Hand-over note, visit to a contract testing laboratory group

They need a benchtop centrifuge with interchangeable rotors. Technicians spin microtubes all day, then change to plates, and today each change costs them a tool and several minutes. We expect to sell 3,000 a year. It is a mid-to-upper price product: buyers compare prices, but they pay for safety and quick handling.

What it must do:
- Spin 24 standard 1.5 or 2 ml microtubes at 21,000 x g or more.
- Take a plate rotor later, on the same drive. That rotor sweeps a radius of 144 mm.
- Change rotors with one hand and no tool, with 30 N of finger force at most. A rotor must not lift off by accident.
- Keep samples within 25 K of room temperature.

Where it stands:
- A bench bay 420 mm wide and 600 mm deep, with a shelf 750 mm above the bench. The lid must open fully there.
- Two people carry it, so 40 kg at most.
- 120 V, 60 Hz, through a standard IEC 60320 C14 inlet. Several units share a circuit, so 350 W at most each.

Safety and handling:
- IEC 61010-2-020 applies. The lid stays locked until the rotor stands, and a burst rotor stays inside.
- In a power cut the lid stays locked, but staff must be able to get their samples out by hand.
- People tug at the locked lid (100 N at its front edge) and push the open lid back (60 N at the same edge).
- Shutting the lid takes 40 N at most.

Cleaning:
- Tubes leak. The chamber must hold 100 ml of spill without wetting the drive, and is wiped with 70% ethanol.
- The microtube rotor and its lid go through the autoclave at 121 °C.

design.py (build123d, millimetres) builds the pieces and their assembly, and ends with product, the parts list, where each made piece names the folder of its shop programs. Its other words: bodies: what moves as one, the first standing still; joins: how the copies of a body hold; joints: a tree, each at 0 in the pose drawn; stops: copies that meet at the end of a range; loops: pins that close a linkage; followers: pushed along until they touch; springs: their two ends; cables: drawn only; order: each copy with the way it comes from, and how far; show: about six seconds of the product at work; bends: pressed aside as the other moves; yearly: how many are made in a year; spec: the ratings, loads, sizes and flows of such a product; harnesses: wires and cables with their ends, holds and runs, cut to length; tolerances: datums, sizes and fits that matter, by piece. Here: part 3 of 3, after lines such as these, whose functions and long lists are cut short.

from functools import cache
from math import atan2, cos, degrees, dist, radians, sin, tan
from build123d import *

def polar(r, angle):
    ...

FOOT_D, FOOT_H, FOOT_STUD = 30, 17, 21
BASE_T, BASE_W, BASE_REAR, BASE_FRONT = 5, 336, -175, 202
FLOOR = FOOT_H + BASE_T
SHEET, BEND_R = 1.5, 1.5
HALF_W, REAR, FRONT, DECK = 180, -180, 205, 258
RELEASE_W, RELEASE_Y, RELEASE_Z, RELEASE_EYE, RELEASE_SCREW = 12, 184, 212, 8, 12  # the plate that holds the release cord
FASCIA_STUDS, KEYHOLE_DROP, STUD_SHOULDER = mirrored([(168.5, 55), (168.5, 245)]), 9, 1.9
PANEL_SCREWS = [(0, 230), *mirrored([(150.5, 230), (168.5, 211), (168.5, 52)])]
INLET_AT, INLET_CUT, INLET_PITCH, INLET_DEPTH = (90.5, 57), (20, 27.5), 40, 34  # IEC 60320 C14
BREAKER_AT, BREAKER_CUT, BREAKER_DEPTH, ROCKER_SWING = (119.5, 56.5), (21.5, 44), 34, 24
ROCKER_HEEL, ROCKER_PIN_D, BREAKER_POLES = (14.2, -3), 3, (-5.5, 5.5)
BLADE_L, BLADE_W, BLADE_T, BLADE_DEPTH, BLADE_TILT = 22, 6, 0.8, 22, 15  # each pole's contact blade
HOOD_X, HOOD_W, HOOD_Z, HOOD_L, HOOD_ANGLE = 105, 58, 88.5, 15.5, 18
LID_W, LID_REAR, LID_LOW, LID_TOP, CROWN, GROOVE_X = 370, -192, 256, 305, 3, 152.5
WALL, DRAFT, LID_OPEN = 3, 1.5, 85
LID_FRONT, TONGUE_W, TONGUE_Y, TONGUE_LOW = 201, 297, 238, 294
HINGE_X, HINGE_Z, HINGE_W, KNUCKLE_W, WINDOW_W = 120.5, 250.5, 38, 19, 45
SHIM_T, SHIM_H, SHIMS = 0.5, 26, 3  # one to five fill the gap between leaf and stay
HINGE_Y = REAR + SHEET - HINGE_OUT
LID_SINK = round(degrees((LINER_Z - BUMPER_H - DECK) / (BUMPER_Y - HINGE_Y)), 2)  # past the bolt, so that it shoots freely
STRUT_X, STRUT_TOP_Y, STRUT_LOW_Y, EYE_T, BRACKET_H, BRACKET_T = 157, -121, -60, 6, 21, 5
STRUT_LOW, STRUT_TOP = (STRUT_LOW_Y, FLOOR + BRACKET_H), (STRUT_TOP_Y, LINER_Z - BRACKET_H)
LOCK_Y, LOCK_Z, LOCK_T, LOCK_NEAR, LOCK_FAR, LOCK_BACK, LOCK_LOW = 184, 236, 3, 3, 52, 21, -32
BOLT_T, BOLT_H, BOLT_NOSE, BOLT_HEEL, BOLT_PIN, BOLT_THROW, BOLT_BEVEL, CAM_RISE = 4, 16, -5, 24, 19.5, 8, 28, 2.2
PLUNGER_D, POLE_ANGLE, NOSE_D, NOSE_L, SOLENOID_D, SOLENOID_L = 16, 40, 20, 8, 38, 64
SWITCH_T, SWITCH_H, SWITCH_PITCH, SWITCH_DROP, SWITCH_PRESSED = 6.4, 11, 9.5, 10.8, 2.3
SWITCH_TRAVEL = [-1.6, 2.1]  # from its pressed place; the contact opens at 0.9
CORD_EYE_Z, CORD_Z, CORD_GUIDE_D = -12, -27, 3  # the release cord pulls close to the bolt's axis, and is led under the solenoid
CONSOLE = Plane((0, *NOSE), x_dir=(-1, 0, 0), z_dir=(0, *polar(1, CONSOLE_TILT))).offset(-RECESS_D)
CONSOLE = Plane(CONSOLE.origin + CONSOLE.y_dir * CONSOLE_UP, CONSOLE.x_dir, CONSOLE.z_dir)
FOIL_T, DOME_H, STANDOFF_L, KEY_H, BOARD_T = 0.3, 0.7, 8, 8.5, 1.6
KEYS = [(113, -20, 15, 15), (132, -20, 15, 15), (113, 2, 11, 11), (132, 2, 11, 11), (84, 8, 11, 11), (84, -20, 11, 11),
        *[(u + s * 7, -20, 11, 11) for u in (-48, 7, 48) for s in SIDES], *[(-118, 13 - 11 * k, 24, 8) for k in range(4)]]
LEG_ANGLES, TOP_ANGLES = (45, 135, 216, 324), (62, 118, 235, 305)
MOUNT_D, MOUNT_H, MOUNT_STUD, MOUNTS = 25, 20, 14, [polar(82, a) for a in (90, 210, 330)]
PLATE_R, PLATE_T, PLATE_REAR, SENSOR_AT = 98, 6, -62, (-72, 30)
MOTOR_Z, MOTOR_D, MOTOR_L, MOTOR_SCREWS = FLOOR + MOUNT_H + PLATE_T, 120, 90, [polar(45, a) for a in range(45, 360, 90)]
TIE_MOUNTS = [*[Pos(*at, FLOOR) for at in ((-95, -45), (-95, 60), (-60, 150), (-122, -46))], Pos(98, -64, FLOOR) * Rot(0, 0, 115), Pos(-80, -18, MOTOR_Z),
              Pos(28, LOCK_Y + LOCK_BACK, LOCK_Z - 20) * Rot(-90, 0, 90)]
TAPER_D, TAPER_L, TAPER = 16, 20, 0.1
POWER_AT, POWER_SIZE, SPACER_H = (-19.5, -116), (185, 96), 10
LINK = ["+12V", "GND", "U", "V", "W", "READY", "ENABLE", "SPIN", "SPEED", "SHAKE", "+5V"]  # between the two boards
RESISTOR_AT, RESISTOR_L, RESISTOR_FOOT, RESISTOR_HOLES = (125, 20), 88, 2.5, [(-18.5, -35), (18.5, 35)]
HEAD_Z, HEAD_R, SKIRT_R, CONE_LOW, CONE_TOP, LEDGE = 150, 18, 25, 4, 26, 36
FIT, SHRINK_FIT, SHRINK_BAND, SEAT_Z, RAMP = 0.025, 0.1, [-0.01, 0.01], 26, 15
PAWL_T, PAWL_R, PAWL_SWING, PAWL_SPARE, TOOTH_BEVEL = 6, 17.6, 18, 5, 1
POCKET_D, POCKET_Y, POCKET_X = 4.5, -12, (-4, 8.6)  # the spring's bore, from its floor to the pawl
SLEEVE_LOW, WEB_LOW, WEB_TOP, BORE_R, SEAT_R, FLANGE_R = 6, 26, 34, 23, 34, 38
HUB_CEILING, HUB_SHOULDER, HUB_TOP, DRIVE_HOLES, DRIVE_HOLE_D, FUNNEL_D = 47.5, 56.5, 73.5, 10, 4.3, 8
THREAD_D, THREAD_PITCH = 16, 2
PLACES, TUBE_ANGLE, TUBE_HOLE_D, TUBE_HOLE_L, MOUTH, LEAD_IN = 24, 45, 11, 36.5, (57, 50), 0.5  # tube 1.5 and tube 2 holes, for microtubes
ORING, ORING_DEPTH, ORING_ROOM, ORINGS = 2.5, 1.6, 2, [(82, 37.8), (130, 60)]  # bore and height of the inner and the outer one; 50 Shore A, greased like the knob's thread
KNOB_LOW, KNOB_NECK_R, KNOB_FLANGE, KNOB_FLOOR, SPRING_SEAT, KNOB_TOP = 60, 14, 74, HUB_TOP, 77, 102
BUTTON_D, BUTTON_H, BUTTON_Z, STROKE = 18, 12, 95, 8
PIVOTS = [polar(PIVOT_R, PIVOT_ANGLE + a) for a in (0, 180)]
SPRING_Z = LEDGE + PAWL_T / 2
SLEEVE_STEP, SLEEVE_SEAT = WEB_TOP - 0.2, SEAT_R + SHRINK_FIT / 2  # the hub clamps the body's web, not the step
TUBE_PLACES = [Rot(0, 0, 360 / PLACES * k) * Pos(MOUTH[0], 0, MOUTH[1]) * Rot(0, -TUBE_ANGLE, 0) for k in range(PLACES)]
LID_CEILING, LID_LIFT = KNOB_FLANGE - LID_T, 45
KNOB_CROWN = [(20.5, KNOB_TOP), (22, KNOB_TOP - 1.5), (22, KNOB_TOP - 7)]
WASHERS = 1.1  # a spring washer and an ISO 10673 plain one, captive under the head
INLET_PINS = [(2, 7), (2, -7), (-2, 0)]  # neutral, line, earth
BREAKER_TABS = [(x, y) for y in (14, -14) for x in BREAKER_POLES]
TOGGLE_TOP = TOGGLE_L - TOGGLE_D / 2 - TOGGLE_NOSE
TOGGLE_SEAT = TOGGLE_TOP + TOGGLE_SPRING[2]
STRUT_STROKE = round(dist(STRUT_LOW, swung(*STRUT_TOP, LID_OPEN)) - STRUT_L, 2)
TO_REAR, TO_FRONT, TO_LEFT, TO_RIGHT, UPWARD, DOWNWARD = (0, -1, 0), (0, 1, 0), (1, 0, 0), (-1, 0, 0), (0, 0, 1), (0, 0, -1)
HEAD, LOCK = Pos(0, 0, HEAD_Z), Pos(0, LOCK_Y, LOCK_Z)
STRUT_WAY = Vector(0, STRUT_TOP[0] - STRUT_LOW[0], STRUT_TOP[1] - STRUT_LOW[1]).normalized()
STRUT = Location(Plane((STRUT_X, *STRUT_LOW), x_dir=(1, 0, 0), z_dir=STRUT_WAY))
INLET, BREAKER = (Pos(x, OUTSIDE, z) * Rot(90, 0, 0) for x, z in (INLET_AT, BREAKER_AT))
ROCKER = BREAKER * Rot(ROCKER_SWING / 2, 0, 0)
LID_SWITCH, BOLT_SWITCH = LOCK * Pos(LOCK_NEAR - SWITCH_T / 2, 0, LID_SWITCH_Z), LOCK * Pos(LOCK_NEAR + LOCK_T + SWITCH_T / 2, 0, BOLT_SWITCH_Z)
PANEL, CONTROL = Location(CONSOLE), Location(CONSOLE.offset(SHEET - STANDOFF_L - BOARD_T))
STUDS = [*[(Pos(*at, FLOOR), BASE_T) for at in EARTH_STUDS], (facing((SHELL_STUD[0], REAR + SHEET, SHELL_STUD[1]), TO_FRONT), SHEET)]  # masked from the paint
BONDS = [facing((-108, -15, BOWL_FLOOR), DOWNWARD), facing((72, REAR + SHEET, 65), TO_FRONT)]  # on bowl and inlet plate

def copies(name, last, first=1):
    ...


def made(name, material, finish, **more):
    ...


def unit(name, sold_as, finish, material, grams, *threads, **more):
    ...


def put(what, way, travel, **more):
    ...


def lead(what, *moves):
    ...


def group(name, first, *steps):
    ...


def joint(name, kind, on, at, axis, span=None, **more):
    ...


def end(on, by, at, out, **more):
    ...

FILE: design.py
def plug(board, ref):
    return {"board": f"{board} board-1", "ref": ref}


def act(name, moves, span, grip, at, by, curve, hold="Base-1"):
    return {"act": name, "joint": moves, "from": span[0], "to": span[1], "grip": grip, "at": list(at), "hold": hold, "by": by, "curve": curve, "source": "worked"}


def spot(place, *point):
    return [round(v, 2) for v in (place * Pos(*point)).position]


PAINT, PLASTIC, STEEL = "#dcdcd2 paint", "#dcdcd2 plastic", "stainless steel"
# The screws of motor, head, rotor, ring, strut, hinges and lock, and the button's thread, go in with thread locker
STANDARD = {"Earth stud": "STUD M4x16", "Earth nut": "ISO10511 M4", "Bond nut": "ISO10511 M4", "Foot nut": "CLINCH M6", "Panel nut": "CLINCH M4", "Liner nut": "CLINCH M5", "Lock nut": "CLINCH M5",
            "Panel washer": "ISO7089 M4", "Panel screw": "ISO4762 M4x8", "Inlet screw": "ISO10642 M3x10", "Inlet nut": "ISO10511 M3", "Fascia screw": "ISO7380 M5x10",
            "Console standoff": "STANDOFF M3x8", "Control screw": "ISO4762 M3x6", "Ring screw": "ISO4762 M6x12", "Deck screw": "ISO7380 M6x10", "Cover screw": "TAPPING 4.2x13",
            "Guide screw": "TAPPING 2.9x9.5", "Hinge pin": "RIVET 5x38", "Hinge washer": "ISO7089 M5", "Hinge screw": "ISO4762 M5x16", "Liner screw": "ISO7380 M5x10",
            "Bracket screw": "ISO7380 M5x10", "Lock screw": "ISO7380 M5x8", "Mount nut": "ISO7040 M6", "Motor screw": "ISO4762 M6x16", "Board screw": "ISO4762 M3x6",
            "Resistor screw": "ISO4762 M3x6", "Head screw": "ISO4762 M5x16", "Head washer": "ISO7089 M5", "Cap screw": "ISO7380 M3x8", "Hub screw": "ISO4762 M4x12", "Fascia washer": "ISO7089 M5",
            "Release nut": "CLINCH M5", "Release screw": "ISO7380 M5x8"}
MOTOR = "induction motor, 3-phase 120 V 250 W 16000 rpm, with two Hall speed sensors and a 130 C thermostat"
GAS_STRUT, SOLENOID = "gas spring 6/15, 150 N, stroke 83, damped both ways, with eyes 292 apart", "tubular pull solenoid 38 x 64, conical plunger 16, 12 V 18 W in pulses, 25 N at 8 mm"
BREAKER_NAME = "two-pole rocker circuit breaker 250 V 6 A, snap-in, 7.5 N (each plunger sprung with 0.8 N/mm, free length 16)"
SWITCH_NAME = "sealed long-stroke subminiature microswitch IP67, 30 V 1 A, 1.5 N"
KEY_NAME, KEY_TRAVEL, START = "tactile switch 6 x 6 x 8.5, 12 V 50 mA, 2.5 N", 0.25, KEYS[0][:2]
STRUT_PAIR = ["Gas strut-1", "Gas strut rod-1"]
CORD_WAY = list(Vector(LOCK_FAR - LOCK_T - BOLT_PIN, 0, CORD_Z - CORD_EYE_Z).normalized())
TUBES = [HEAD * place for place in TUBE_PLACES[::PLACES // 2]]
TUBE_WAYS = [list(Plane(place).z_dir) for place in TUBES]
OUT, IN = list(CONSOLE.z_dir), list(-CONSOLE.z_dir)
UNLOCKED, UNSCREWED = {"bolt": BOLT_THROW, "lid": LID_OPEN}, 360 * (HUB_TOP - KNOB_LOW) / THREAD_PITCH
INLET_ENDS = [end("Mains inlet-1", "spade 4.8", spot(INLET, *at, -INLET_DEPTH - 8), TO_FRONT) for at in INLET_PINS]
BREAKER_ENDS = [end("Breaker-1", "spade 6.3", spot(BREAKER, *at, -BREAKER_DEPTH - 8), TO_FRONT) for at in BREAKER_TABS]
EARTH_ENDS = [end(f"Earth stud-{k + 1}", "ring M4", spot(at, 0, 0, 0), way, row=list(Plane(at).z_dir))
              for k, ((at, _), way) in enumerate(zip(STUDS, (TO_FRONT, TO_REAR, TO_FRONT, TO_FRONT, DOWNWARD)))]
BOND_ENDS = [end(f"Earth weld stud-{k + 1}", "ring M4", spot(at, 0, 0, 1), way, row=list(Plane(at).z_dir)) for k, (at, way) in enumerate(zip(BONDS, (TO_FRONT, UPWARD)))]
MOTOR_ENDS = [end("Motor-1", "lead", (*polar(MOTOR_D / 2, a), MOTOR_Z + z), (*polar(1, a), 0)) for a, z in ((-10, 14), (186, 70), (196, 70))]
TIES = {f"t{k + 1}": {"tie": f"Tie mount-{k + 1}", "at": spot(at, 0, 0, 8), "along": list(Plane(at).y_dir)} for k, at in enumerate(TIE_MOUNTS)}
LINK_COLOURS = ["red", "black", "brown", "orange", "yellow", "green", "blue", "violet", "grey", "white", "pink"]
HARNESSES = [
    *[{"name": f"Inlet {net}", "after": "Breaker-1", "ends": {"a": INLET_ENDS[k], "b": BREAKER_ENDS[k]}, "runs": [["a", length, via, "b"]], "wires": [[net, "a.1", "b.1", f"AWG18 {colour}", 5]]}
      for k, (net, colour, length, via) in enumerate((("N0", "blue", 60, [102, -102, 74]), ("L0", "brown", 55, [109, -110, 60])))],
    {"name": "Earth", "after": "Strut screw-2", "ends": {"a": INLET_ENDS[2], "b": EARTH_ENDS[1], "p": BOND_ENDS[1]}, "runs": [["a", 115, [84, -100, 75], "b"], ["a", 112, [70, -118, 72], [70, -150, 82], "p"]],
     "wires": [["PE", "a.1", to, "AWG18 green-yellow"] for to in ("b.1", "p.1")]},
    *[{"name": f"{name} earth", "after": after, "ends": {"a": start, "b": EARTH_ENDS[k + 2]}, "runs": [["a", length, via, "b"]], "wires": [["PE", "a.1", "b.1", "AWG18 green-yellow"]]}
      for k, (name, after, start, length, via) in enumerate((("Bowl", "Motor boot-1", BOND_ENDS[0], 120, [-120, 20, 65]), ("Shell", "Deck screw-1", EARTH_ENDS[4], 135, [-138, -136, 58])))],
    {"name": "Mains", "after": "Strut screw-2", "ends": {"n": BREAKER_ENDS[2], "l": BREAKER_ENDS[3], "j": plug("Power", "J1")}, "holds": {"y": {"at": [70, -128, 80], "along": TO_RIGHT}},
     "runs": [["n", 70, "y"], ["l", 80, "y"], {"via": ["y", 100, "j"], "cover": "sleeve"}], "wires": [["L", "l.1", "j.1", "AWG18 brown", 5], ["N", "n.1", "j.2", "AWG18 blue", 5]]},
    {"name": "Motor", "after": "Board screw-1", "holds": {"t5": TIES["t5"]},
     "ends": {"m": MOTOR_ENDS[0], "j": plug("Power", "J2"), "pe": EARTH_ENDS[0], "b": plug("Power", "J3"),
              "r": end("Brake resistor-1", "lead", (RESISTOR_AT[0], RESISTOR_AT[1] - RESISTOR_L / 2, FLOOR + 12), TO_REAR)},
     "runs": [["m", 122, [115, -38, 58], "t5", 150, [72, -77, 62], [25, -72, 80], "j"], ["r", 55, "t5", 102, [70, -79, 58], "b"], ["m", 120, [105, -25, 70], "pe"]],
     "wires": [*[[f"M{p}", f"m.{k + 1}", f"j.{2 * k + 1}", f"AWG20 {LINK_COLOURS[k]}", 2] for k, p in enumerate("UVW")], ["PE", "m.4", "pe.1", "AWG18 green-yellow"],
               ["DC+", "b.2", "r.1", "AWG20 silicone red", 1.4], ["RB", "b.1", "r.2", "AWG20 silicone white", 1.4]]},
    {"name": "Speed", "after": "Board screw-1", "ends": {"m": MOTOR_ENDS[1], "n": MOTOR_ENDS[2], "j": plug("Power", "J5"), "g": plug("Power", "J7")}, "holds": {"t4": TIES["t4"]},
     "runs": [["m", 135, "t4", 112, [-115, -88, 68], "j"], ["n", 135, "t4", 130, [-108, -92, 72], "g"]],
     "cables": [{"kind": "3x0.08 screened cable", "d": 2.8, "from": "m", "to": "j", "cores": [["+5V", "1", "1", "red", 0.02], ["SPEED", "2", "2", "white"], ["GND", "3", "3", "black"]]},
                {"kind": "5x0.08 screened cable", "d": 3.3, "from": "n", "to": "g",
                 "cores": [[net, f"{k + 1}", f"{k + 1}", LINK_COLOURS[4 - k], 0.02] for k, net in enumerate(("SPIN", "ENABLE", "COOL", "GND", "+12V"))]}]},
    {"name": "Imbalance", "after": "Board screw-1", "ends": {"s": end("Imbalance sensor-1", "lead", (SENSOR_AT[0], SENSOR_AT[1] - 6.5, MOTOR_Z + 12), TO_REAR), "j": plug("Power", "J6")},
     "holds": {"t6": TIES["t6"]}, "runs": [["s", 43, "t6", 105, [-100, -75, 70], "j"]],
     "cables": [{"kind": "3x0.14 screened cable", "d": 3.5, "from": "s", "to": "j", "cores": [["+5V", "1", "1", "red", 0.01], ["SHAKE", "2", "2", "white"], ["GND", "3", "4", "black"]]}]},
    {"name": "Link", "after": "Board screw-1", "ends": {"p": plug("Power", "J4"), "c": plug("Control", "J1")}, "holds": {t: TIES[t] for t in ("t1", "t2", "t3")},
     "runs": [{"via": ["p", 60, "t1", 110, "t2", 105, "t3", 290, [-80, 215, 130], "c"], "cover": "ties"}],
     "wires": [[net, f"p.{k + 1}", f"c.{k + 1}", f"AWG24 {LINK_COLOURS[k]}", 1.65 if k < 2 else 0.03] for k, net in enumerate(LINK)]},
    {"name": "Lock", "after": "Lock screw-1", "holds": {"t7": TIES["t7"]},
     "ends": {"c": plug("Control", "J2"), "m": end("Solenoid-1", "lead", spot(LOCK, LOCK_FAR + SOLENOID_L - 8, SOLENOID_D / 2, 0), TO_FRONT),
              **{name: end(f"Lock switch-{k + 1}", "solder", spot(at, 0, 0, -SWITCH_PRESSED - SWITCH_H - 3.5), DOWNWARD, pitch=16, row=TO_FRONT)
                 for k, (name, at) in enumerate((("a", LID_SWITCH), ("b", BOLT_SWITCH)))}},
     "runs": [["a", 65, "t7"], ["b", 70, [32, 206, 194], "t7"], ["t7", 140, "c"], ["m", 110, "c"]],
     "wires": [["+12V", "c.1", "m.1", "AWG24 red", 1.5], ["COIL", "c.2", "m.2", "AWG24 black", 1.5], ["RUN", "c.3", "a.1", "AWG24 yellow", 0.01], ["SHUT", "a.2", "b.1", "AWG24 white", 0.01],
               ["SHUT", "c.4", "a.2", "AWG24 white", 0.01], ["LOCKED", "b.2", "c.5", "AWG24 blue", 0.01]]},
]
TONGUE, KNOB = (0, TONGUE_Y - 5, LID_TOP), spot(HEAD, KNOB_CROWN[1][0], 0, KNOB_TOP - 4)
THREAD_AND_SEAL = [["Rotor knob-1", "Rotor hub-1"], ["Rotor lid-1", "Inner O-ring-1"], ["Rotor lid-1", "Outer O-ring-1"]]
TOGGLES = [[f"Breaker plunger-{k}", f"Breaker blade-{k}"] for k in (1, 2)]
ACTS = [
    act("switch on", "rocker", (0, ROCKER_SWING), "Breaker rocker-1", spot(BREAKER, 0, 10, 8), [*copies("Breaker spring", 2), *TOGGLES], [[0, 7.5], [10.5, 6], [13.5, -2.5], [ROCKER_SWING, -4]]),
    act("key press", "key", (0, KEY_TRAVEL), "Key stem-1", spot(PANEL, *START, SHEET + DOME_H), ["the embossed foil and the switch's snap dome"], [[0, 0.5], [0.15, 3.5], [0.2, 2], [KEY_TRAVEL, 4]]),
    act("lid open", "lid", (0, LID_OPEN), "Lid cover-1", TONGUE, ["Gas strut-1"], [[0, -5], [15, -7], [45, -9], [LID_OPEN, -12]]),
    act("rotor lid off", "rotor lid", (0, UNSCREWED), "Rotor knob-1", KNOB, THREAD_AND_SEAL, [[0, 700], [10, 30], [25, 30], [40, 680], [80, 450], [315, 450], [550, 30], [UNSCREWED, 20]], "Rotor body-1"),
    act("tube from hole", "tube 1", (0, 45), "Microtube-1", spot(TUBES[0], 0, 0, 1.5), [["Microtube-1", "Rotor body-1"]], [[0, 0.1], [45, 0.03]], "Rotor body-1"),
    act("rotor lid on", "rotor lid", (UNSCREWED, 0), "Rotor knob-1", KNOB, THREAD_AND_SEAL, [[UNSCREWED, 20], [520, 30], [380, 1050], [290, 500], [10, 500], [0, 1200]], "Rotor body-1"),
    act("lid latch", "lid", (LID_OPEN, 0), "Lid cover-1", TONGUE, ["Gas strut-1", ["Air guide-1", "Rim gasket-1"], "the bolt's bevel"], [[LID_OPEN, 14], [45, 12], [5, 8], [1.5, 18], [0, 25]]),
    act("release button", "button", (0, STROKE), "Release button-1", spot(HEAD, 0, 0, BUTTON_Z + BUTTON_H), ["Button spring-1", *copies("Pawl spring", 2), "the pawls' wedge after a run"],
        [[0, 5], [2, 7], [2.5, 24], [3.5, 12], [STROKE, 20]], "Rotor knob-1"),
    act("lift", "rotor", (0, 130), "Rotor knob-1", KNOB, [["Rotor sleeve-1", "Drive head-1"]], [[0, 22], [5, 20], [130, 20]]),
    act("fit rotor", "rotor", (130, 0), "Rotor knob-1", KNOB, copies("Pawl spring", 2), [[130, -20], [30, -20], [11, -16], [0, -16]]),
]

product = {
    "name": "Benchtop centrifuge with push-button rotor exchange",
    "yearly": 3000,
    "pieces": dict([
        made("Base", "mild steel S235", PAINT), made("Pad", "mild steel S235", PAINT), made("Shell", "steel DC01", PAINT),
        made("Rear panel", "aluminium 5052-H32", "brushed aluminium"), made("Inlet plate", "stainless steel 304", STEEL),
        made("Release plate", "stainless steel 304", STEEL),
        made("Fascia", "PC-ABS V0", PLASTIC), made("Console plate", "aluminium 5052-H32", "aluminium"), made("Keypad foil", "PC", "#4f7fb5 plastic", flexible=True),
        made("Control board", "FR4", "green"), made("Power board", "FR4", "green"),
        made("Guard ring", "structural steel S355", "dark grey paint"), made("Ring lug", "mild steel S235", "dark grey paint"), made("Bowl", "stainless steel 304", STEEL),
        made("Hinge stay", "mild steel S235", "dark grey paint"), made("Air duct", "aluminium 5052-H32", "aluminium"),
        made("Rim gasket", "rubber EPDM", "black rubber"), made("Motor boot", "rubber EPDM", "black rubber"),
        made("Lid cover", "PC-ABS V0", PLASTIC), made("Lid liner", "structural steel S355", PAINT), made("Air guide", "PC-ABS V0", PLASTIC), made("View port", "PC", "clear"),
        made("Frame leaf", "stainless steel 304", STEEL), made("Lid leaf", "stainless steel 304", STEEL), made("Strut bracket", "mild steel S235", "zinc steel"),

        made("Striker", "stainless steel 304", STEEL), made("Lock bracket", "structural steel S355", "zinc steel"), made("Lock bolt", "steel C45", "blackened steel"),
        made("Bolt spring", "spring steel", "steel"), made("Motor plate", "mild steel S235", "zinc steel"),
        made("Drive head", "stainless steel 303", STEEL), made("Pawl", "stainless steel 420", STEEL), made("Pawl spring", "stainless steel 304", STEEL),
        made("Head cap", "stainless steel 304", STEEL), made("Rotor body", "aluminium 7075-T6", "black anodised aluminium"),
        made("Rotor sleeve", "stainless steel 303", STEEL), made("Rotor hub", "stainless steel 303", STEEL), made("Rotor lid", "PSU", "clear"),
        made("Rotor knob", "aluminium 6061-T6", "orange anodised aluminium"), made("Release rod", "stainless steel 420", STEEL),
        made("Button spring", "stainless steel 304", STEEL), made("Release button", "aluminium 6061-T6", "green anodised aluminium"),
        made("Drive pin", "stainless steel 420", STEEL), made("Hinge shim", "stainless steel 304", STEEL), made("Display window", "PC", "clear"),
        *[(name, {"bought": size, "finish": STEEL}) for name, size in STANDARD.items()],
        *[(f"{name} O-ring", {"bought": f"ORING {bore}x{ORING}", "material": "silicone", "finish": "black rubber"}) for name, (bore, _) in zip(("Inner", "Outer"), ORINGS)],
        ("Lid bumper", {"bought": "FOOT 16x8", "finish": "#dcdcd2 rubber"}),
        unit("Earth weld stud", "weld stud ISO 13918 PT M4x10", STEEL, "stainless steel 304", 1, (True, 4, 0.7, [0, 0, 1], [0, 0, 10])),
        unit("Bolt pin", "slotted spring pin ISO 8752 3x16", "blackened steel", "spring steel", 0.5),
        unit("Switch screw", "socket screw M2x10 with captive spring and plain washers", STEEL, "stainless steel 304", 0.4, (True, 2, 0.4, [0, 0, 0], [0, 0, WASHERS - 10])),
        unit("Foot", "rubber buffer 30 x 17 with M6 stud", "black rubber", "rubber NR", 25, (True, 6, 1, [0, 0, FOOT_H], [0, 0, FOOT_H + FOOT_STUD])),
        unit("Tie mount", "self-adhesive cable tie mount 19 x 19", "white plastic", "PA6", 1),
        unit("Contact strip", "self-adhesive fabric-over-foam EMC gasket 7 x 8.4", "#a39682 plastic", "foam", 3),
        unit("Bowl seal", "self-adhesive EPDM sponge strip 10 x 8.5", "black rubber", "foam", 12),
        unit("Fascia stud", "shoulder screw for plastics 4.2x13, shoulder 5 x 1.9", "zinc steel", "steel", 2, (True, 4.2, -1.4, [0, 0, -STUD_SHOULDER], [0, 0, -13])),
        unit("Blind rivet", "blind rivet ISO 15977 3x6", "aluminium", "aluminium 5052-H32", 0.3, set=True),
        unit("Mains inlet", "IEC 60320 C14 inlet with mains filter 250 V 6 A, screw flange", "black plastic", "PA6-GF30 V0", 40),
        unit("Breaker", BREAKER_NAME, "black plastic", "PA6-GF30 V0", 30), unit("Breaker rocker", BREAKER_NAME, "black plastic", "PA6-GF30 V0", 3),
        unit("Breaker plunger", BREAKER_NAME, "white plastic", "PA6 V0", 0.1), unit("Breaker blade", BREAKER_NAME, "silver", "copper", 1),
        unit("Breaker spring", BREAKER_NAME, "steel", "spring steel", 0.1),
        unit("Display", "backlit LCD module 160 x 32, I2C, 5 V 0.3 W", "#b9cfc0 plastic", "glass", 55),
        unit("Key switch", KEY_NAME, "black plastic", "PA6-GF30", 0.25), unit("Key stem", KEY_NAME, "black plastic", "PA6-GF30", 0.08),
        unit("Gas strut", GAS_STRUT, "black paint", "steel", 80), unit("Gas strut rod", GAS_STRUT, "chrome", "steel", 35),
        unit("Strut screw", "shoulder screw 6 x 6.4, M5, class 12.9", "blackened steel", "alloy steel 42CrMo4", 5, (True, 5, 0.8, [0, 0, -EYE_T - 0.4], [0, 0, -EYE_T - 6.4])),
        unit("Solenoid", SOLENOID, "zinc steel", "steel", 420, (True, NOSE_D, 1, [0, 0, LOCK_FAR], [0, 0, LOCK_FAR - NOSE_L])),
        unit("Solenoid plunger", SOLENOID, "steel", "steel", 100), unit("Solenoid nut", "panel nut M20x1", "zinc steel", "steel", 5, (False, NOSE_D, 1, [0, 0, 0], [0, 0, 4])),
        unit("Lock switch", SWITCH_NAME, "black plastic", "PBT-GF30", 2), unit("Lock switch button", SWITCH_NAME, "red plastic", "acetal (POM)", 0.1),
        unit("Motor mount", "rubber anti-vibration mount 25 x 20, two M6 studs", "black rubber", "rubber NR", 30,
             (True, 6, 1, [0, 0, 0], [0, 0, -MOUNT_STUD]), (True, 6, 1, [0, 0, MOUNT_H], [0, 0, MOUNT_H + MOUNT_STUD])),
        unit("Motor", MOTOR, "aluminium", "aluminium A380", 5500, *[(False, 6, 1, [*at, 0], [*at, 14]) for at in MOTOR_SCREWS]),
        unit("Motor shaft", MOTOR, "steel", "steel C45", 200, (False, 5, 0.8, [0, 0, HEAD_Z - MOTOR_Z + TAPER_L], [0, 0, HEAD_Z - MOTOR_Z + 6])),
        unit("Imbalance sensor", "stud-mounted accelerometer 5 V, with lead", STEEL, "stainless steel 304", 20, (True, 5, 0.8, [0, 0, 0], [0, 0, -5])),
        unit("Board spacer", "hexagon spacer M3x10, male-female", "brass", "brass C360", 2, (True, 3, 0.5, [0, 0, 0], [0, 0, -BASE_T]), (False, 3, 0.5, [0, 0, SPACER_H], [0, 0, 3])),
        unit("Brake resistor", "aluminium-housed resistor 150 ohm 100 W, with insulated leads and thermal fuse", "gold", "aluminium 6063-T6", 140),
        unit("Circlip", "circlip DIN 471 28x1.5", STEEL, "stainless spring steel 301", 4, flexible=True),
        unit("Microtube", "microtube 1.5 ml, filled", "clear", "PP medical", 2.8, prop=True),
    ]),
    "bodies": {
        "frame": ["Base-1"],
        "lid": ["Lid liner-1", "Lid cover-1", "Air guide-1", "View port-1", "Striker-1", "Strut bracket-2", "Strut screw-2",
                *copies("Cover screw", 8), *copies("Guide screw", 4), *copies("Lid leaf", 2), *copies("Liner nut", 8), *copies("Liner screw", 8), *copies("Lid bumper", 2)],
        "strut": ["Gas strut-1"], "strut rod": ["Gas strut rod-1"],
        "bolt": ["Lock bolt-1", "Solenoid plunger-1", "Bolt pin-1"],
        "lid switch": ["Lock switch button-1"], "bolt switch": ["Lock switch button-2"],
        "rocker": ["Breaker rocker-1", *copies("Breaker spring", 2)], "key": ["Key stem-1"],
        **{f"{part} {k}": [f"Breaker {part}-{k}"] for part in ("plunger", "blade") for k in (1, 2)},
        "spindle": ["Motor shaft-1", "Drive head-1", "Head washer-1", "Head screw-1", "Head cap-1", *copies("Drive pin", 2), *copies("Cap screw", 2), *copies("Pawl spring", 2)],
        "pawl 1": ["Pawl-1"], "pawl 2": ["Pawl-2"],
        "rotor": ["Rotor body-1", "Rotor sleeve-1", "Rotor hub-1", "Inner O-ring-1", "Outer O-ring-1", *copies("Hub screw", 4)],
        "rotor lid": ["Rotor knob-1", "Circlip-1", "Button spring-1"], "skirts": ["Rotor lid-1"],
        "button": ["Release button-1", "Release rod-1"],
        "tube 1": ["Microtube-1"], "tube 2": ["Microtube-2"],
    },
    "joins": [
        *[[c, "Base-1", "weld"] for c in copies("Pad", 4)], *[[c, "Guard ring-1", "weld"] for c in copies("Ring lug", 8) + copies("Hinge stay", 2)],  # fillet welds
        *[[f"Earth weld stud-{k + 1}", c, "weld"] for k, c in enumerate(("Bowl-1", "Inlet plate-1"))], ["Air duct-1", "Shell-1", "glue"],
        *[[c, "Base-1", "press"] for c in copies("Earth stud", 4)], *[[c, "Base-1", "glue"] for c in [*copies("Tie mount", 5), "Contact strip-1"]],
        *[[c, "Shell-1", "press"] for c in [*copies("Foot nut", 4), *copies("Panel nut", 7), "Earth stud-5", "Release nut-1"]], *[[c, "Lock bracket-1", "press"] for c in copies("Lock nut", 2)],
        *[[c, "Lid liner-1", "press"] for c in copies("Liner nut", 8)], *[[c, "Console plate-1", "press"] for c in copies("Console standoff", 6)],
        *[[c, "Inlet plate-1", "stake"] for c in copies("Blind rivet", 4)],  # set by pulling their mandrels
        *[[c, "Lid liner-1", "glue"] for c in copies("Lid bumper", 2)], ["Tie mount-6", "Motor plate-1", "glue"], ["Tie mount-7", "Lock bracket-1", "glue"], ["Bowl seal-1", "Bowl-1", "glue"],
        ["Console plate-1", "Fascia-1", "glue"], ["Keypad foil-1", "Console plate-1", "glue"], ["Display window-1", "Keypad foil-1", "glue"],  # adhesive tape
        *[[c, "Control board-1", "solder"] for c in ["Display-1", *copies("Key switch", len(KEYS))]],
        ["Breaker-1", "Inlet plate-1", "snap"],
        ["Rim gasket-1", "Shell-1", "snap"], ["Motor boot-1", "Bowl-1", "snap"],  # each is worked into its hole and holds the edge in a groove
        ["Bolt pin-1", "Solenoid plunger-1", "press"], *[[c, "Drive head-1", "press"] for c in copies("Drive pin", 2)], ["Rotor sleeve-1", "Rotor body-1", "press"],
        ["Circlip-1", "Rotor knob-1", "snap"],
    ],
    "joints": [
        joint("bolt", "slide", "frame", LOCK.position, TO_LEFT, [0, BOLT_THROW]),
        joint("lid", "hinge", "frame", (0, HINGE_Y, HINGE_Z), TO_LEFT, [-LID_SINK, LID_OPEN], after={"bolt": BOLT_THROW}, holds_by=STRUT_PAIR),
        joint("strut", "hinge", "frame", STRUT.position, TO_LEFT, [-5, 15]),
        joint("strut rod", "slide", "strut", STRUT.position, STRUT_WAY, [-0.5, STRUT_STROKE]),
        joint("lid switch", "slide", "frame", LID_SWITCH.position, UPWARD, SWITCH_TRAVEL),
        joint("bolt switch", "slide", "frame", BOLT_SWITCH.position, UPWARD, SWITCH_TRAVEL),
        joint("rocker", "hinge", "frame", BREAKER.position, TO_RIGHT, [0, ROCKER_SWING], holds_by=TOGGLES[0]),
        *[joint(f"plunger {k + 1}", "slide", "rocker", spot(ROCKER, x, 0, TOGGLE_TOP), Plane(ROCKER).z_dir, [-0.3, 2.5]) for k, x in enumerate(BREAKER_POLES)],
        *[joint(f"blade {k + 1}", "hinge", "frame", spot(BREAKER, x, 0, -BLADE_DEPTH), TO_LEFT, [0, 2 * BLADE_TILT]) for k, x in enumerate(BREAKER_POLES)],
        joint("key", "slide", "frame", spot(PANEL, *START, 0), IN, [0, KEY_TRAVEL]),  # the start key; the other 15 move alike, all pressed through the foil
        joint("spindle", "hinge", "frame", HEAD.position, DOWNWARD),  # it runs clockwise from above, so that the jolt of a crash throws the lock's bolt home
        *[joint(f"pawl {k + 1}", "hinge", "spindle", spot(HEAD, *at, SPRING_Z), DOWNWARD, [-PAWL_SPARE, PAWL_SWING]) for k, at in enumerate(PIVOTS)],
        joint("rotor", "slide", "spindle", HEAD.position, UPWARD, [0, 130], comes_out=True, holds_by="hand", after={**UNLOCKED, "button": STROKE}),
        joint("rotor lid", "screw", "rotor", HEAD.position, UPWARD, [0, UNSCREWED], pitch=THREAD_PITCH, comes_out=True, after=UNLOCKED),
        joint("skirts", "slide", "rotor", HEAD.position, UPWARD, [0, LID_LIFT], comes_out=True, after=UNLOCKED),  # the O-rings keep the lid from turning with its knob
        joint("button", "slide", "rotor lid", spot(HEAD, 0, 0, BUTTON_Z), DOWNWARD, [0, STROKE], after=UNLOCKED),
        *[joint(f"tube {k + 1}", "slide", "rotor", place.position, TUBE_WAYS[k], [0, 60], comes_out=True, after={**UNLOCKED, "rotor lid": UNSCREWED, "skirts": LID_LIFT}) for k, place in enumerate(TUBES)],
    ],
    "stops": [{"joint": "lid", "at": -LID_SINK, "between": ["Lid bumper-1", "Shell-1"]}, {"joint": "lid", "at": LID_OPEN, "between": ["Lid leaf-1", "Frame leaf-1"]},
              {"joint": "bolt", "at": 0, "between": ["Lock bolt-1", "Lock bracket-1"]}, {"joint": "bolt", "at": BOLT_THROW, "between": ["Solenoid plunger-1", "Solenoid-1"]},
              {"joint": "button", "at": 0, "between": ["Release rod-1", "Rotor knob-1"]}, {"joint": "button", "at": STROKE, "between": ["Release button-1", "Rotor knob-1"]},
              *[{"joint": "rocker", "at": at, "between": ["Breaker rocker-1", "Breaker-1"]} for at in (0, ROCKER_SWING)],
              {"joint": "rotor", "at": 0, "between": ["Rotor sleeve-1", "Drive head-1"]}, {"joint": "rotor lid", "at": 0, "between": ["Rotor knob-1", "Rotor hub-1"]}],
    "bends": [["Rim gasket-1", "Air guide-1"]],
    "loops": [{"between": ["strut rod", "lid"], "at": [STRUT_X, *STRUT_TOP], "axis": TO_LEFT}],
    "followers": [*[{"joint": f"pawl {k}", "between": [f"Pawl-{k}", "Release rod-1", "Rotor sleeve-1"], "toward": -1} for k in (1, 2)],
                  {"joint": "lid switch", "between": ["Lock switch button-1", "Striker-1"], "toward": 1},
                  {"joint": "bolt switch", "between": ["Lock switch button-2", "Lock bolt-1"], "toward": 1},
                  {"joint": "skirts", "between": ["Rotor lid-1", "Circlip-1"], "toward": -1},
                  *[{"joint": f"plunger {k + 1}", "between": pair, "toward": -1} for k, pair in enumerate(TOGGLES)],
                  *[{"joint": f"blade {k + 1}", "between": pair[::-1], "toward": 1} for k, pair in enumerate(TOGGLES)]],
    "springs": [{"copy": "Gas strut-1", "from": ["frame", [STRUT_X, *STRUT_LOW]], "to": ["lid", [STRUT_X, *STRUT_TOP]]},  # its gas pushes with 150 to 185 N; it has no coil
                {"copy": "Bolt spring-1", "from": ["bolt", spot(LOCK, BOLT_HEEL, 0, 0)], "to": ["frame", spot(LOCK, LOCK_FAR - NOSE_L, 0, 0)]},
                {"copy": "Button spring-1", "from": ["rotor lid", spot(HEAD, 0, 0, SPRING_SEAT)], "to": ["button", spot(HEAD, 0, 0, BUTTON_Z)]},
                *[{"copy": f"Breaker spring-{k + 1}", "from": ["rocker", spot(ROCKER, x, 0, TOGGLE_SEAT)],
                   "to": [f"plunger {k + 1}", spot(ROCKER, x, 0, TOGGLE_TOP)]} for k, x in enumerate(BREAKER_POLES)],
                *[{"copy": f"Pawl spring-{k}", "from": ["spindle", spot(HEAD, s * POCKET_X[0], s * POCKET_Y, SPRING_Z)],
                   "to": [f"pawl {k}", spot(HEAD, s * POCKET_X[1], s * POCKET_Y, SPRING_Z)]} for k, s in ((1, 1), (2, -1))]],
    "cables": [{"d": 1.5, "finish": "red plastic", "through": [["bolt", spot(LOCK, BOLT_PIN, 0, CORD_EYE_Z), CORD_WAY], ["frame", spot(LOCK, LOCK_FAR - LOCK_T, 0, CORD_Z), TO_LEFT],
                                                              ["frame", [130, RELEASE_Y, RELEASE_Z - 35], TO_LEFT], ["frame", [HALF_W - RELEASE_EYE, RELEASE_Y, RELEASE_Z], TO_LEFT]]}],  # the emergency release cord, knotted to bolt and plate
    "harnesses": HARNESSES,
    "tolerances": {name: {"features": [{"at": [r, 0, (WEB_LOW + WEB_TOP) / 2], "size": SHRINK_BAND}]} for name, r in (("Rotor body", SEAT_R), ("Rotor sleeve", SLEEVE_SEAT))},
    "spec": {"size": [370, 480, 310], "grams": 35000, "volts": 120, "watts": 310, "rpm": 16000, "rcf": 24328, "mates": [["Rotor body-1", "tube 1.5 hole"]],
             "wetted": ["Rotor body-1", "Rotor lid-1", "Inner O-ring-1", "Outer O-ring-1"], "meets": ["water", "ethanol", "autoclave"], "range_c": [2, 121], "acts": ACTS,
             "loads": [{"on": "Lid cover-1", "newtons": 80, "way": DOWNWARD, "at": TONGUE}, {"on": "Lid cover-1", "newtons": 120, "way": UPWARD, "at": TONGUE},
                       {"joint": "lid", "newtons": 70}, {"joint": "spindle", "newton_metres": 1}]},
    # The earth nuts go on over their wires, the strut is hooked on with the lid open, and the user fits rotor and tubes
    "order": [
        {"put": ["Base-1"]}, put(copies("Pad", 4), UPWARD, 20), put(copies("Earth stud", 4), DOWNWARD, 20), put(copies("Earth nut", 4), UPWARD, 20),
        put([*copies("Tie mount", 5), "Contact strip-1"], UPWARD, 20), put(copies("Motor mount", 3), UPWARD, 20), put(copies("Mount nut", 3), DOWNWARD, 12), put(copies("Board spacer", 5), UPWARD, 20),
        group("motor", "Motor plate-1", put(["Motor-1", "Motor shaft-1"], UPWARD, 20), put(copies("Motor screw", 4), DOWNWARD, 25), put(["Imbalance sensor-1", "Tie mount-6"], UPWARD, 20)),
        put("@motor", UPWARD, 40), put(copies("Mount nut", 6, 4), UPWARD, 20),
        put(["Power board-1", "Brake resistor-1"], UPWARD, 20), put(copies("Board screw", 5) + copies("Resistor screw", 2), UPWARD, 20),
        put("Strut bracket-1", UPWARD, 20), put(copies("Bracket screw", 2), UPWARD, 20),
        group("head", "Drive head-1", put(copies("Drive pin", 2), UPWARD, 20)), put("@head", UPWARD, 30), put("Head washer-1", UPWARD, 35), put("Head screw-1", UPWARD, 50),
        put("Pawl spring-1", TO_LEFT, 25), put("Pawl spring-2", TO_RIGHT, 25), put(copies("Pawl", 2), UPWARD, 25), put("Head cap-1", UPWARD, 20), put(copies("Cap screw", 2), UPWARD, 20),
        group("ring", "Guard ring-1", *[put(f"Ring lug-{k + 1}", (*polar(1, a), 0), 20) for k, a in enumerate(LEG_ANGLES + TOP_ANGLES)], put(copies("Hinge stay", 2), TO_REAR, 20)),
        put("@ring", UPWARD, 200), put(copies("Ring screw", 4), DOWNWARD, 16),
        put(STRUT_PAIR, STRUT_WAY, 250), put("Strut screw-1", TO_RIGHT, 20),
        group("bowl", "Bowl-1", put("Earth weld stud-1", DOWNWARD, 15), put("Bond nut-1", DOWNWARD, 15), put("Bowl seal-1", DOWNWARD, 60)), put("@bowl", UPWARD, 170), put("Motor boot-1", UPWARD, 160),
        group("lock", "Lock bracket-1", put(copies("Lock nut", 2), DOWNWARD, 6),
              put("Tie mount-7", TO_FRONT, 10), put("Lock bolt-1", TO_LEFT, 12),
              put(["Lock switch-1", "Lock switch button-1"], DOWNWARD, 30), put(["Lock switch-2", "Lock switch button-2"], DOWNWARD, 30),
              put(copies("Switch screw", 2), TO_RIGHT, 12), put(copies("Switch screw", 4, 3), TO_LEFT, 12), put("Bolt spring-1", TO_LEFT, 30),
              put("Solenoid nut-1", DOWNWARD, 40), put(["Solenoid-1", "Solenoid plunger-1"], TO_LEFT, 45), put("Bolt pin-1", TO_REAR, 25)),
        group("console", "Console plate-1", put(copies("Console standoff", 6), OUT, 12),
              group("control", "Control board-1", put("Display-1", OUT, 10), *[put([f"Key switch-{k + 1}", f"Key stem-{k + 1}"], OUT, 10) for k in range(len(KEYS))]), put("@control", IN, 20), put(copies("Control screw", 6), IN, 12), put("Display window-1", OUT, 10),
              put("Keypad foil-1", OUT, 10)),
        group("housing", "Shell-1", put(copies("Foot nut", 4), UPWARD, 10), lead(copies("Panel nut", 3), (0, 10, 0), (0, 0, -15), (0, 400, 0)), *[lead(f"Panel nut-{k}", (0, 60, 0), (-PANEL_SCREWS[k - 1][0] / 4, 0, 0), (0, 0, -250)) for k in range(4, 8)],
              put("Earth stud-5", TO_REAR, 25), lead("Earth nut-5", (0, 60, 0), (40, 0, 0), (0, 0, -250)), put("Rim gasket-1", UPWARD, 20),
              put("Release nut-1", TO_RIGHT, 10), put("Release plate-1", TO_LEFT, 15), put("Release screw-1", TO_LEFT, 15), lead("Air duct-1", (-15, 0, 0), (0, -30, -250))),
        put("@housing", UPWARD, 250), put(copies("Foot", 4), DOWNWARD, 30), put(copies("Deck screw", 4), UPWARD, 20),
        lead("@lock", (0, 0, -5), (0, 70, 0)), put(copies("Lock screw", 2), UPWARD, 15),
        group("front", "Fascia-1", put(copies("Fascia stud", 4), TO_REAR, 20), put("@console", OUT, 40)), lead("@front", (0, 0, -KEYHOLE_DROP), (0, 40, 0)),
        put(copies("Fascia washer", 2), DOWNWARD, 5), put(copies("Fascia screw", 2), DOWNWARD, 10),
        *[group(f"hinge {k}", f"Frame leaf-{k}", put(f"Lid leaf-{k}", UPWARD, 20), put(f"Hinge pin-{k}", TO_LEFT, 50)) for k in (1, 2)],
        group("lid", "Lid liner-1", put(copies("Liner nut", 8), UPWARD, 10), put("View port-1", DOWNWARD, 10), put("Air guide-1", DOWNWARD, 20), put(copies("Guide screw", 4), UPWARD, 15),
              put("Lid cover-1", UPWARD, 30), put(copies("Cover screw", 8), DOWNWARD, 20), put(["Striker-1", "Strut bracket-2", *copies("Lid bumper", 2)], DOWNWARD, 20),
              put("@hinge 1", DOWNWARD, 20), put("@hinge 2", DOWNWARD, 20), put(copies("Liner screw", 8), DOWNWARD, 14)),
        group("rotor", "Rotor body-1", put("Rotor sleeve-1", DOWNWARD, 30), put("Rotor hub-1", UPWARD, 35), put(copies("Hub screw", 4), UPWARD, 45), put(["Inner O-ring-1", "Outer O-ring-1"], UPWARD, 40),
              *[put(f"Microtube-{k + 1}", way, 42) for k, way in enumerate(TUBE_WAYS)],
              group("rotor lid", "Rotor knob-1", put("Rotor lid-1", DOWNWARD, 20), put("Circlip-1", DOWNWARD, 35), put("Release rod-1", DOWNWARD, 45),
                    put("Button spring-1", UPWARD, 30), put("Release button-1", UPWARD, 15)), put("@rotor lid", UPWARD, LID_LIFT)),
        put("@rotor", UPWARD, 130),
        put("@lid", UPWARD, 60), *[lead(copies("Hinge shim", 2 * k + 2, 2 * k + 1), (0, 0, -30), (0, -30, 0)) for k in range(SHIMS)],
        put(copies("Hinge washer", 4), TO_REAR, 15), put(copies("Hinge screw", 4), TO_REAR, 20), lead("Strut screw-2", (-15, 0, 0), (0, 0, -75), (0, -100, 0)),
        group("back", "Rear panel-1", group("inlet", "Inlet plate-1", put("Earth weld stud-2", TO_FRONT, 15), put("Bond nut-2", TO_FRONT, 15)),
              put("@inlet", (0, *polar(1, HOOD_ANGLE)), 20), put(copies("Blind rivet", 4), TO_REAR, 15), put("Mains inlet-1", TO_REAR, 55),
              put(copies("Inlet screw", 2), TO_REAR, 20), put(copies("Inlet nut", 2), TO_FRONT, 25),
              put(["Breaker-1", "Breaker rocker-1", *copies("Breaker spring", 2), *TOGGLES[0], *TOGGLES[1]], TO_REAR, 60)),
        put("@back", TO_REAR, 50), put(copies("Panel washer", 7), TO_REAR, 10), put(copies("Panel screw", 7), TO_REAR, 15),
    ],
    "show": [{"move": {"rocker": ROCKER_SWING}, "seconds": 0.2}, {"move": {"bolt": BOLT_THROW}, "seconds": 0.3}, {"move": {"lid": LID_OPEN}, "seconds": 1.3}, {"move": {"button": STROKE}, "seconds": 0.3},
             {"move": {"rotor": 110}, "seconds": 0.9}, {"move": {"rotor": 0}, "seconds": 0.9}, {"move": {"button": 0}, "seconds": 0.3}, {"move": {"spindle": 180}, "seconds": 0.6},
             {"move": {"lid": 0}, "seconds": 1.2}, {"move": {"bolt": 0}, "seconds": 0.2}, {"move": {"spindle": 1620}, "seconds": 1.2, "steady": True}],
}
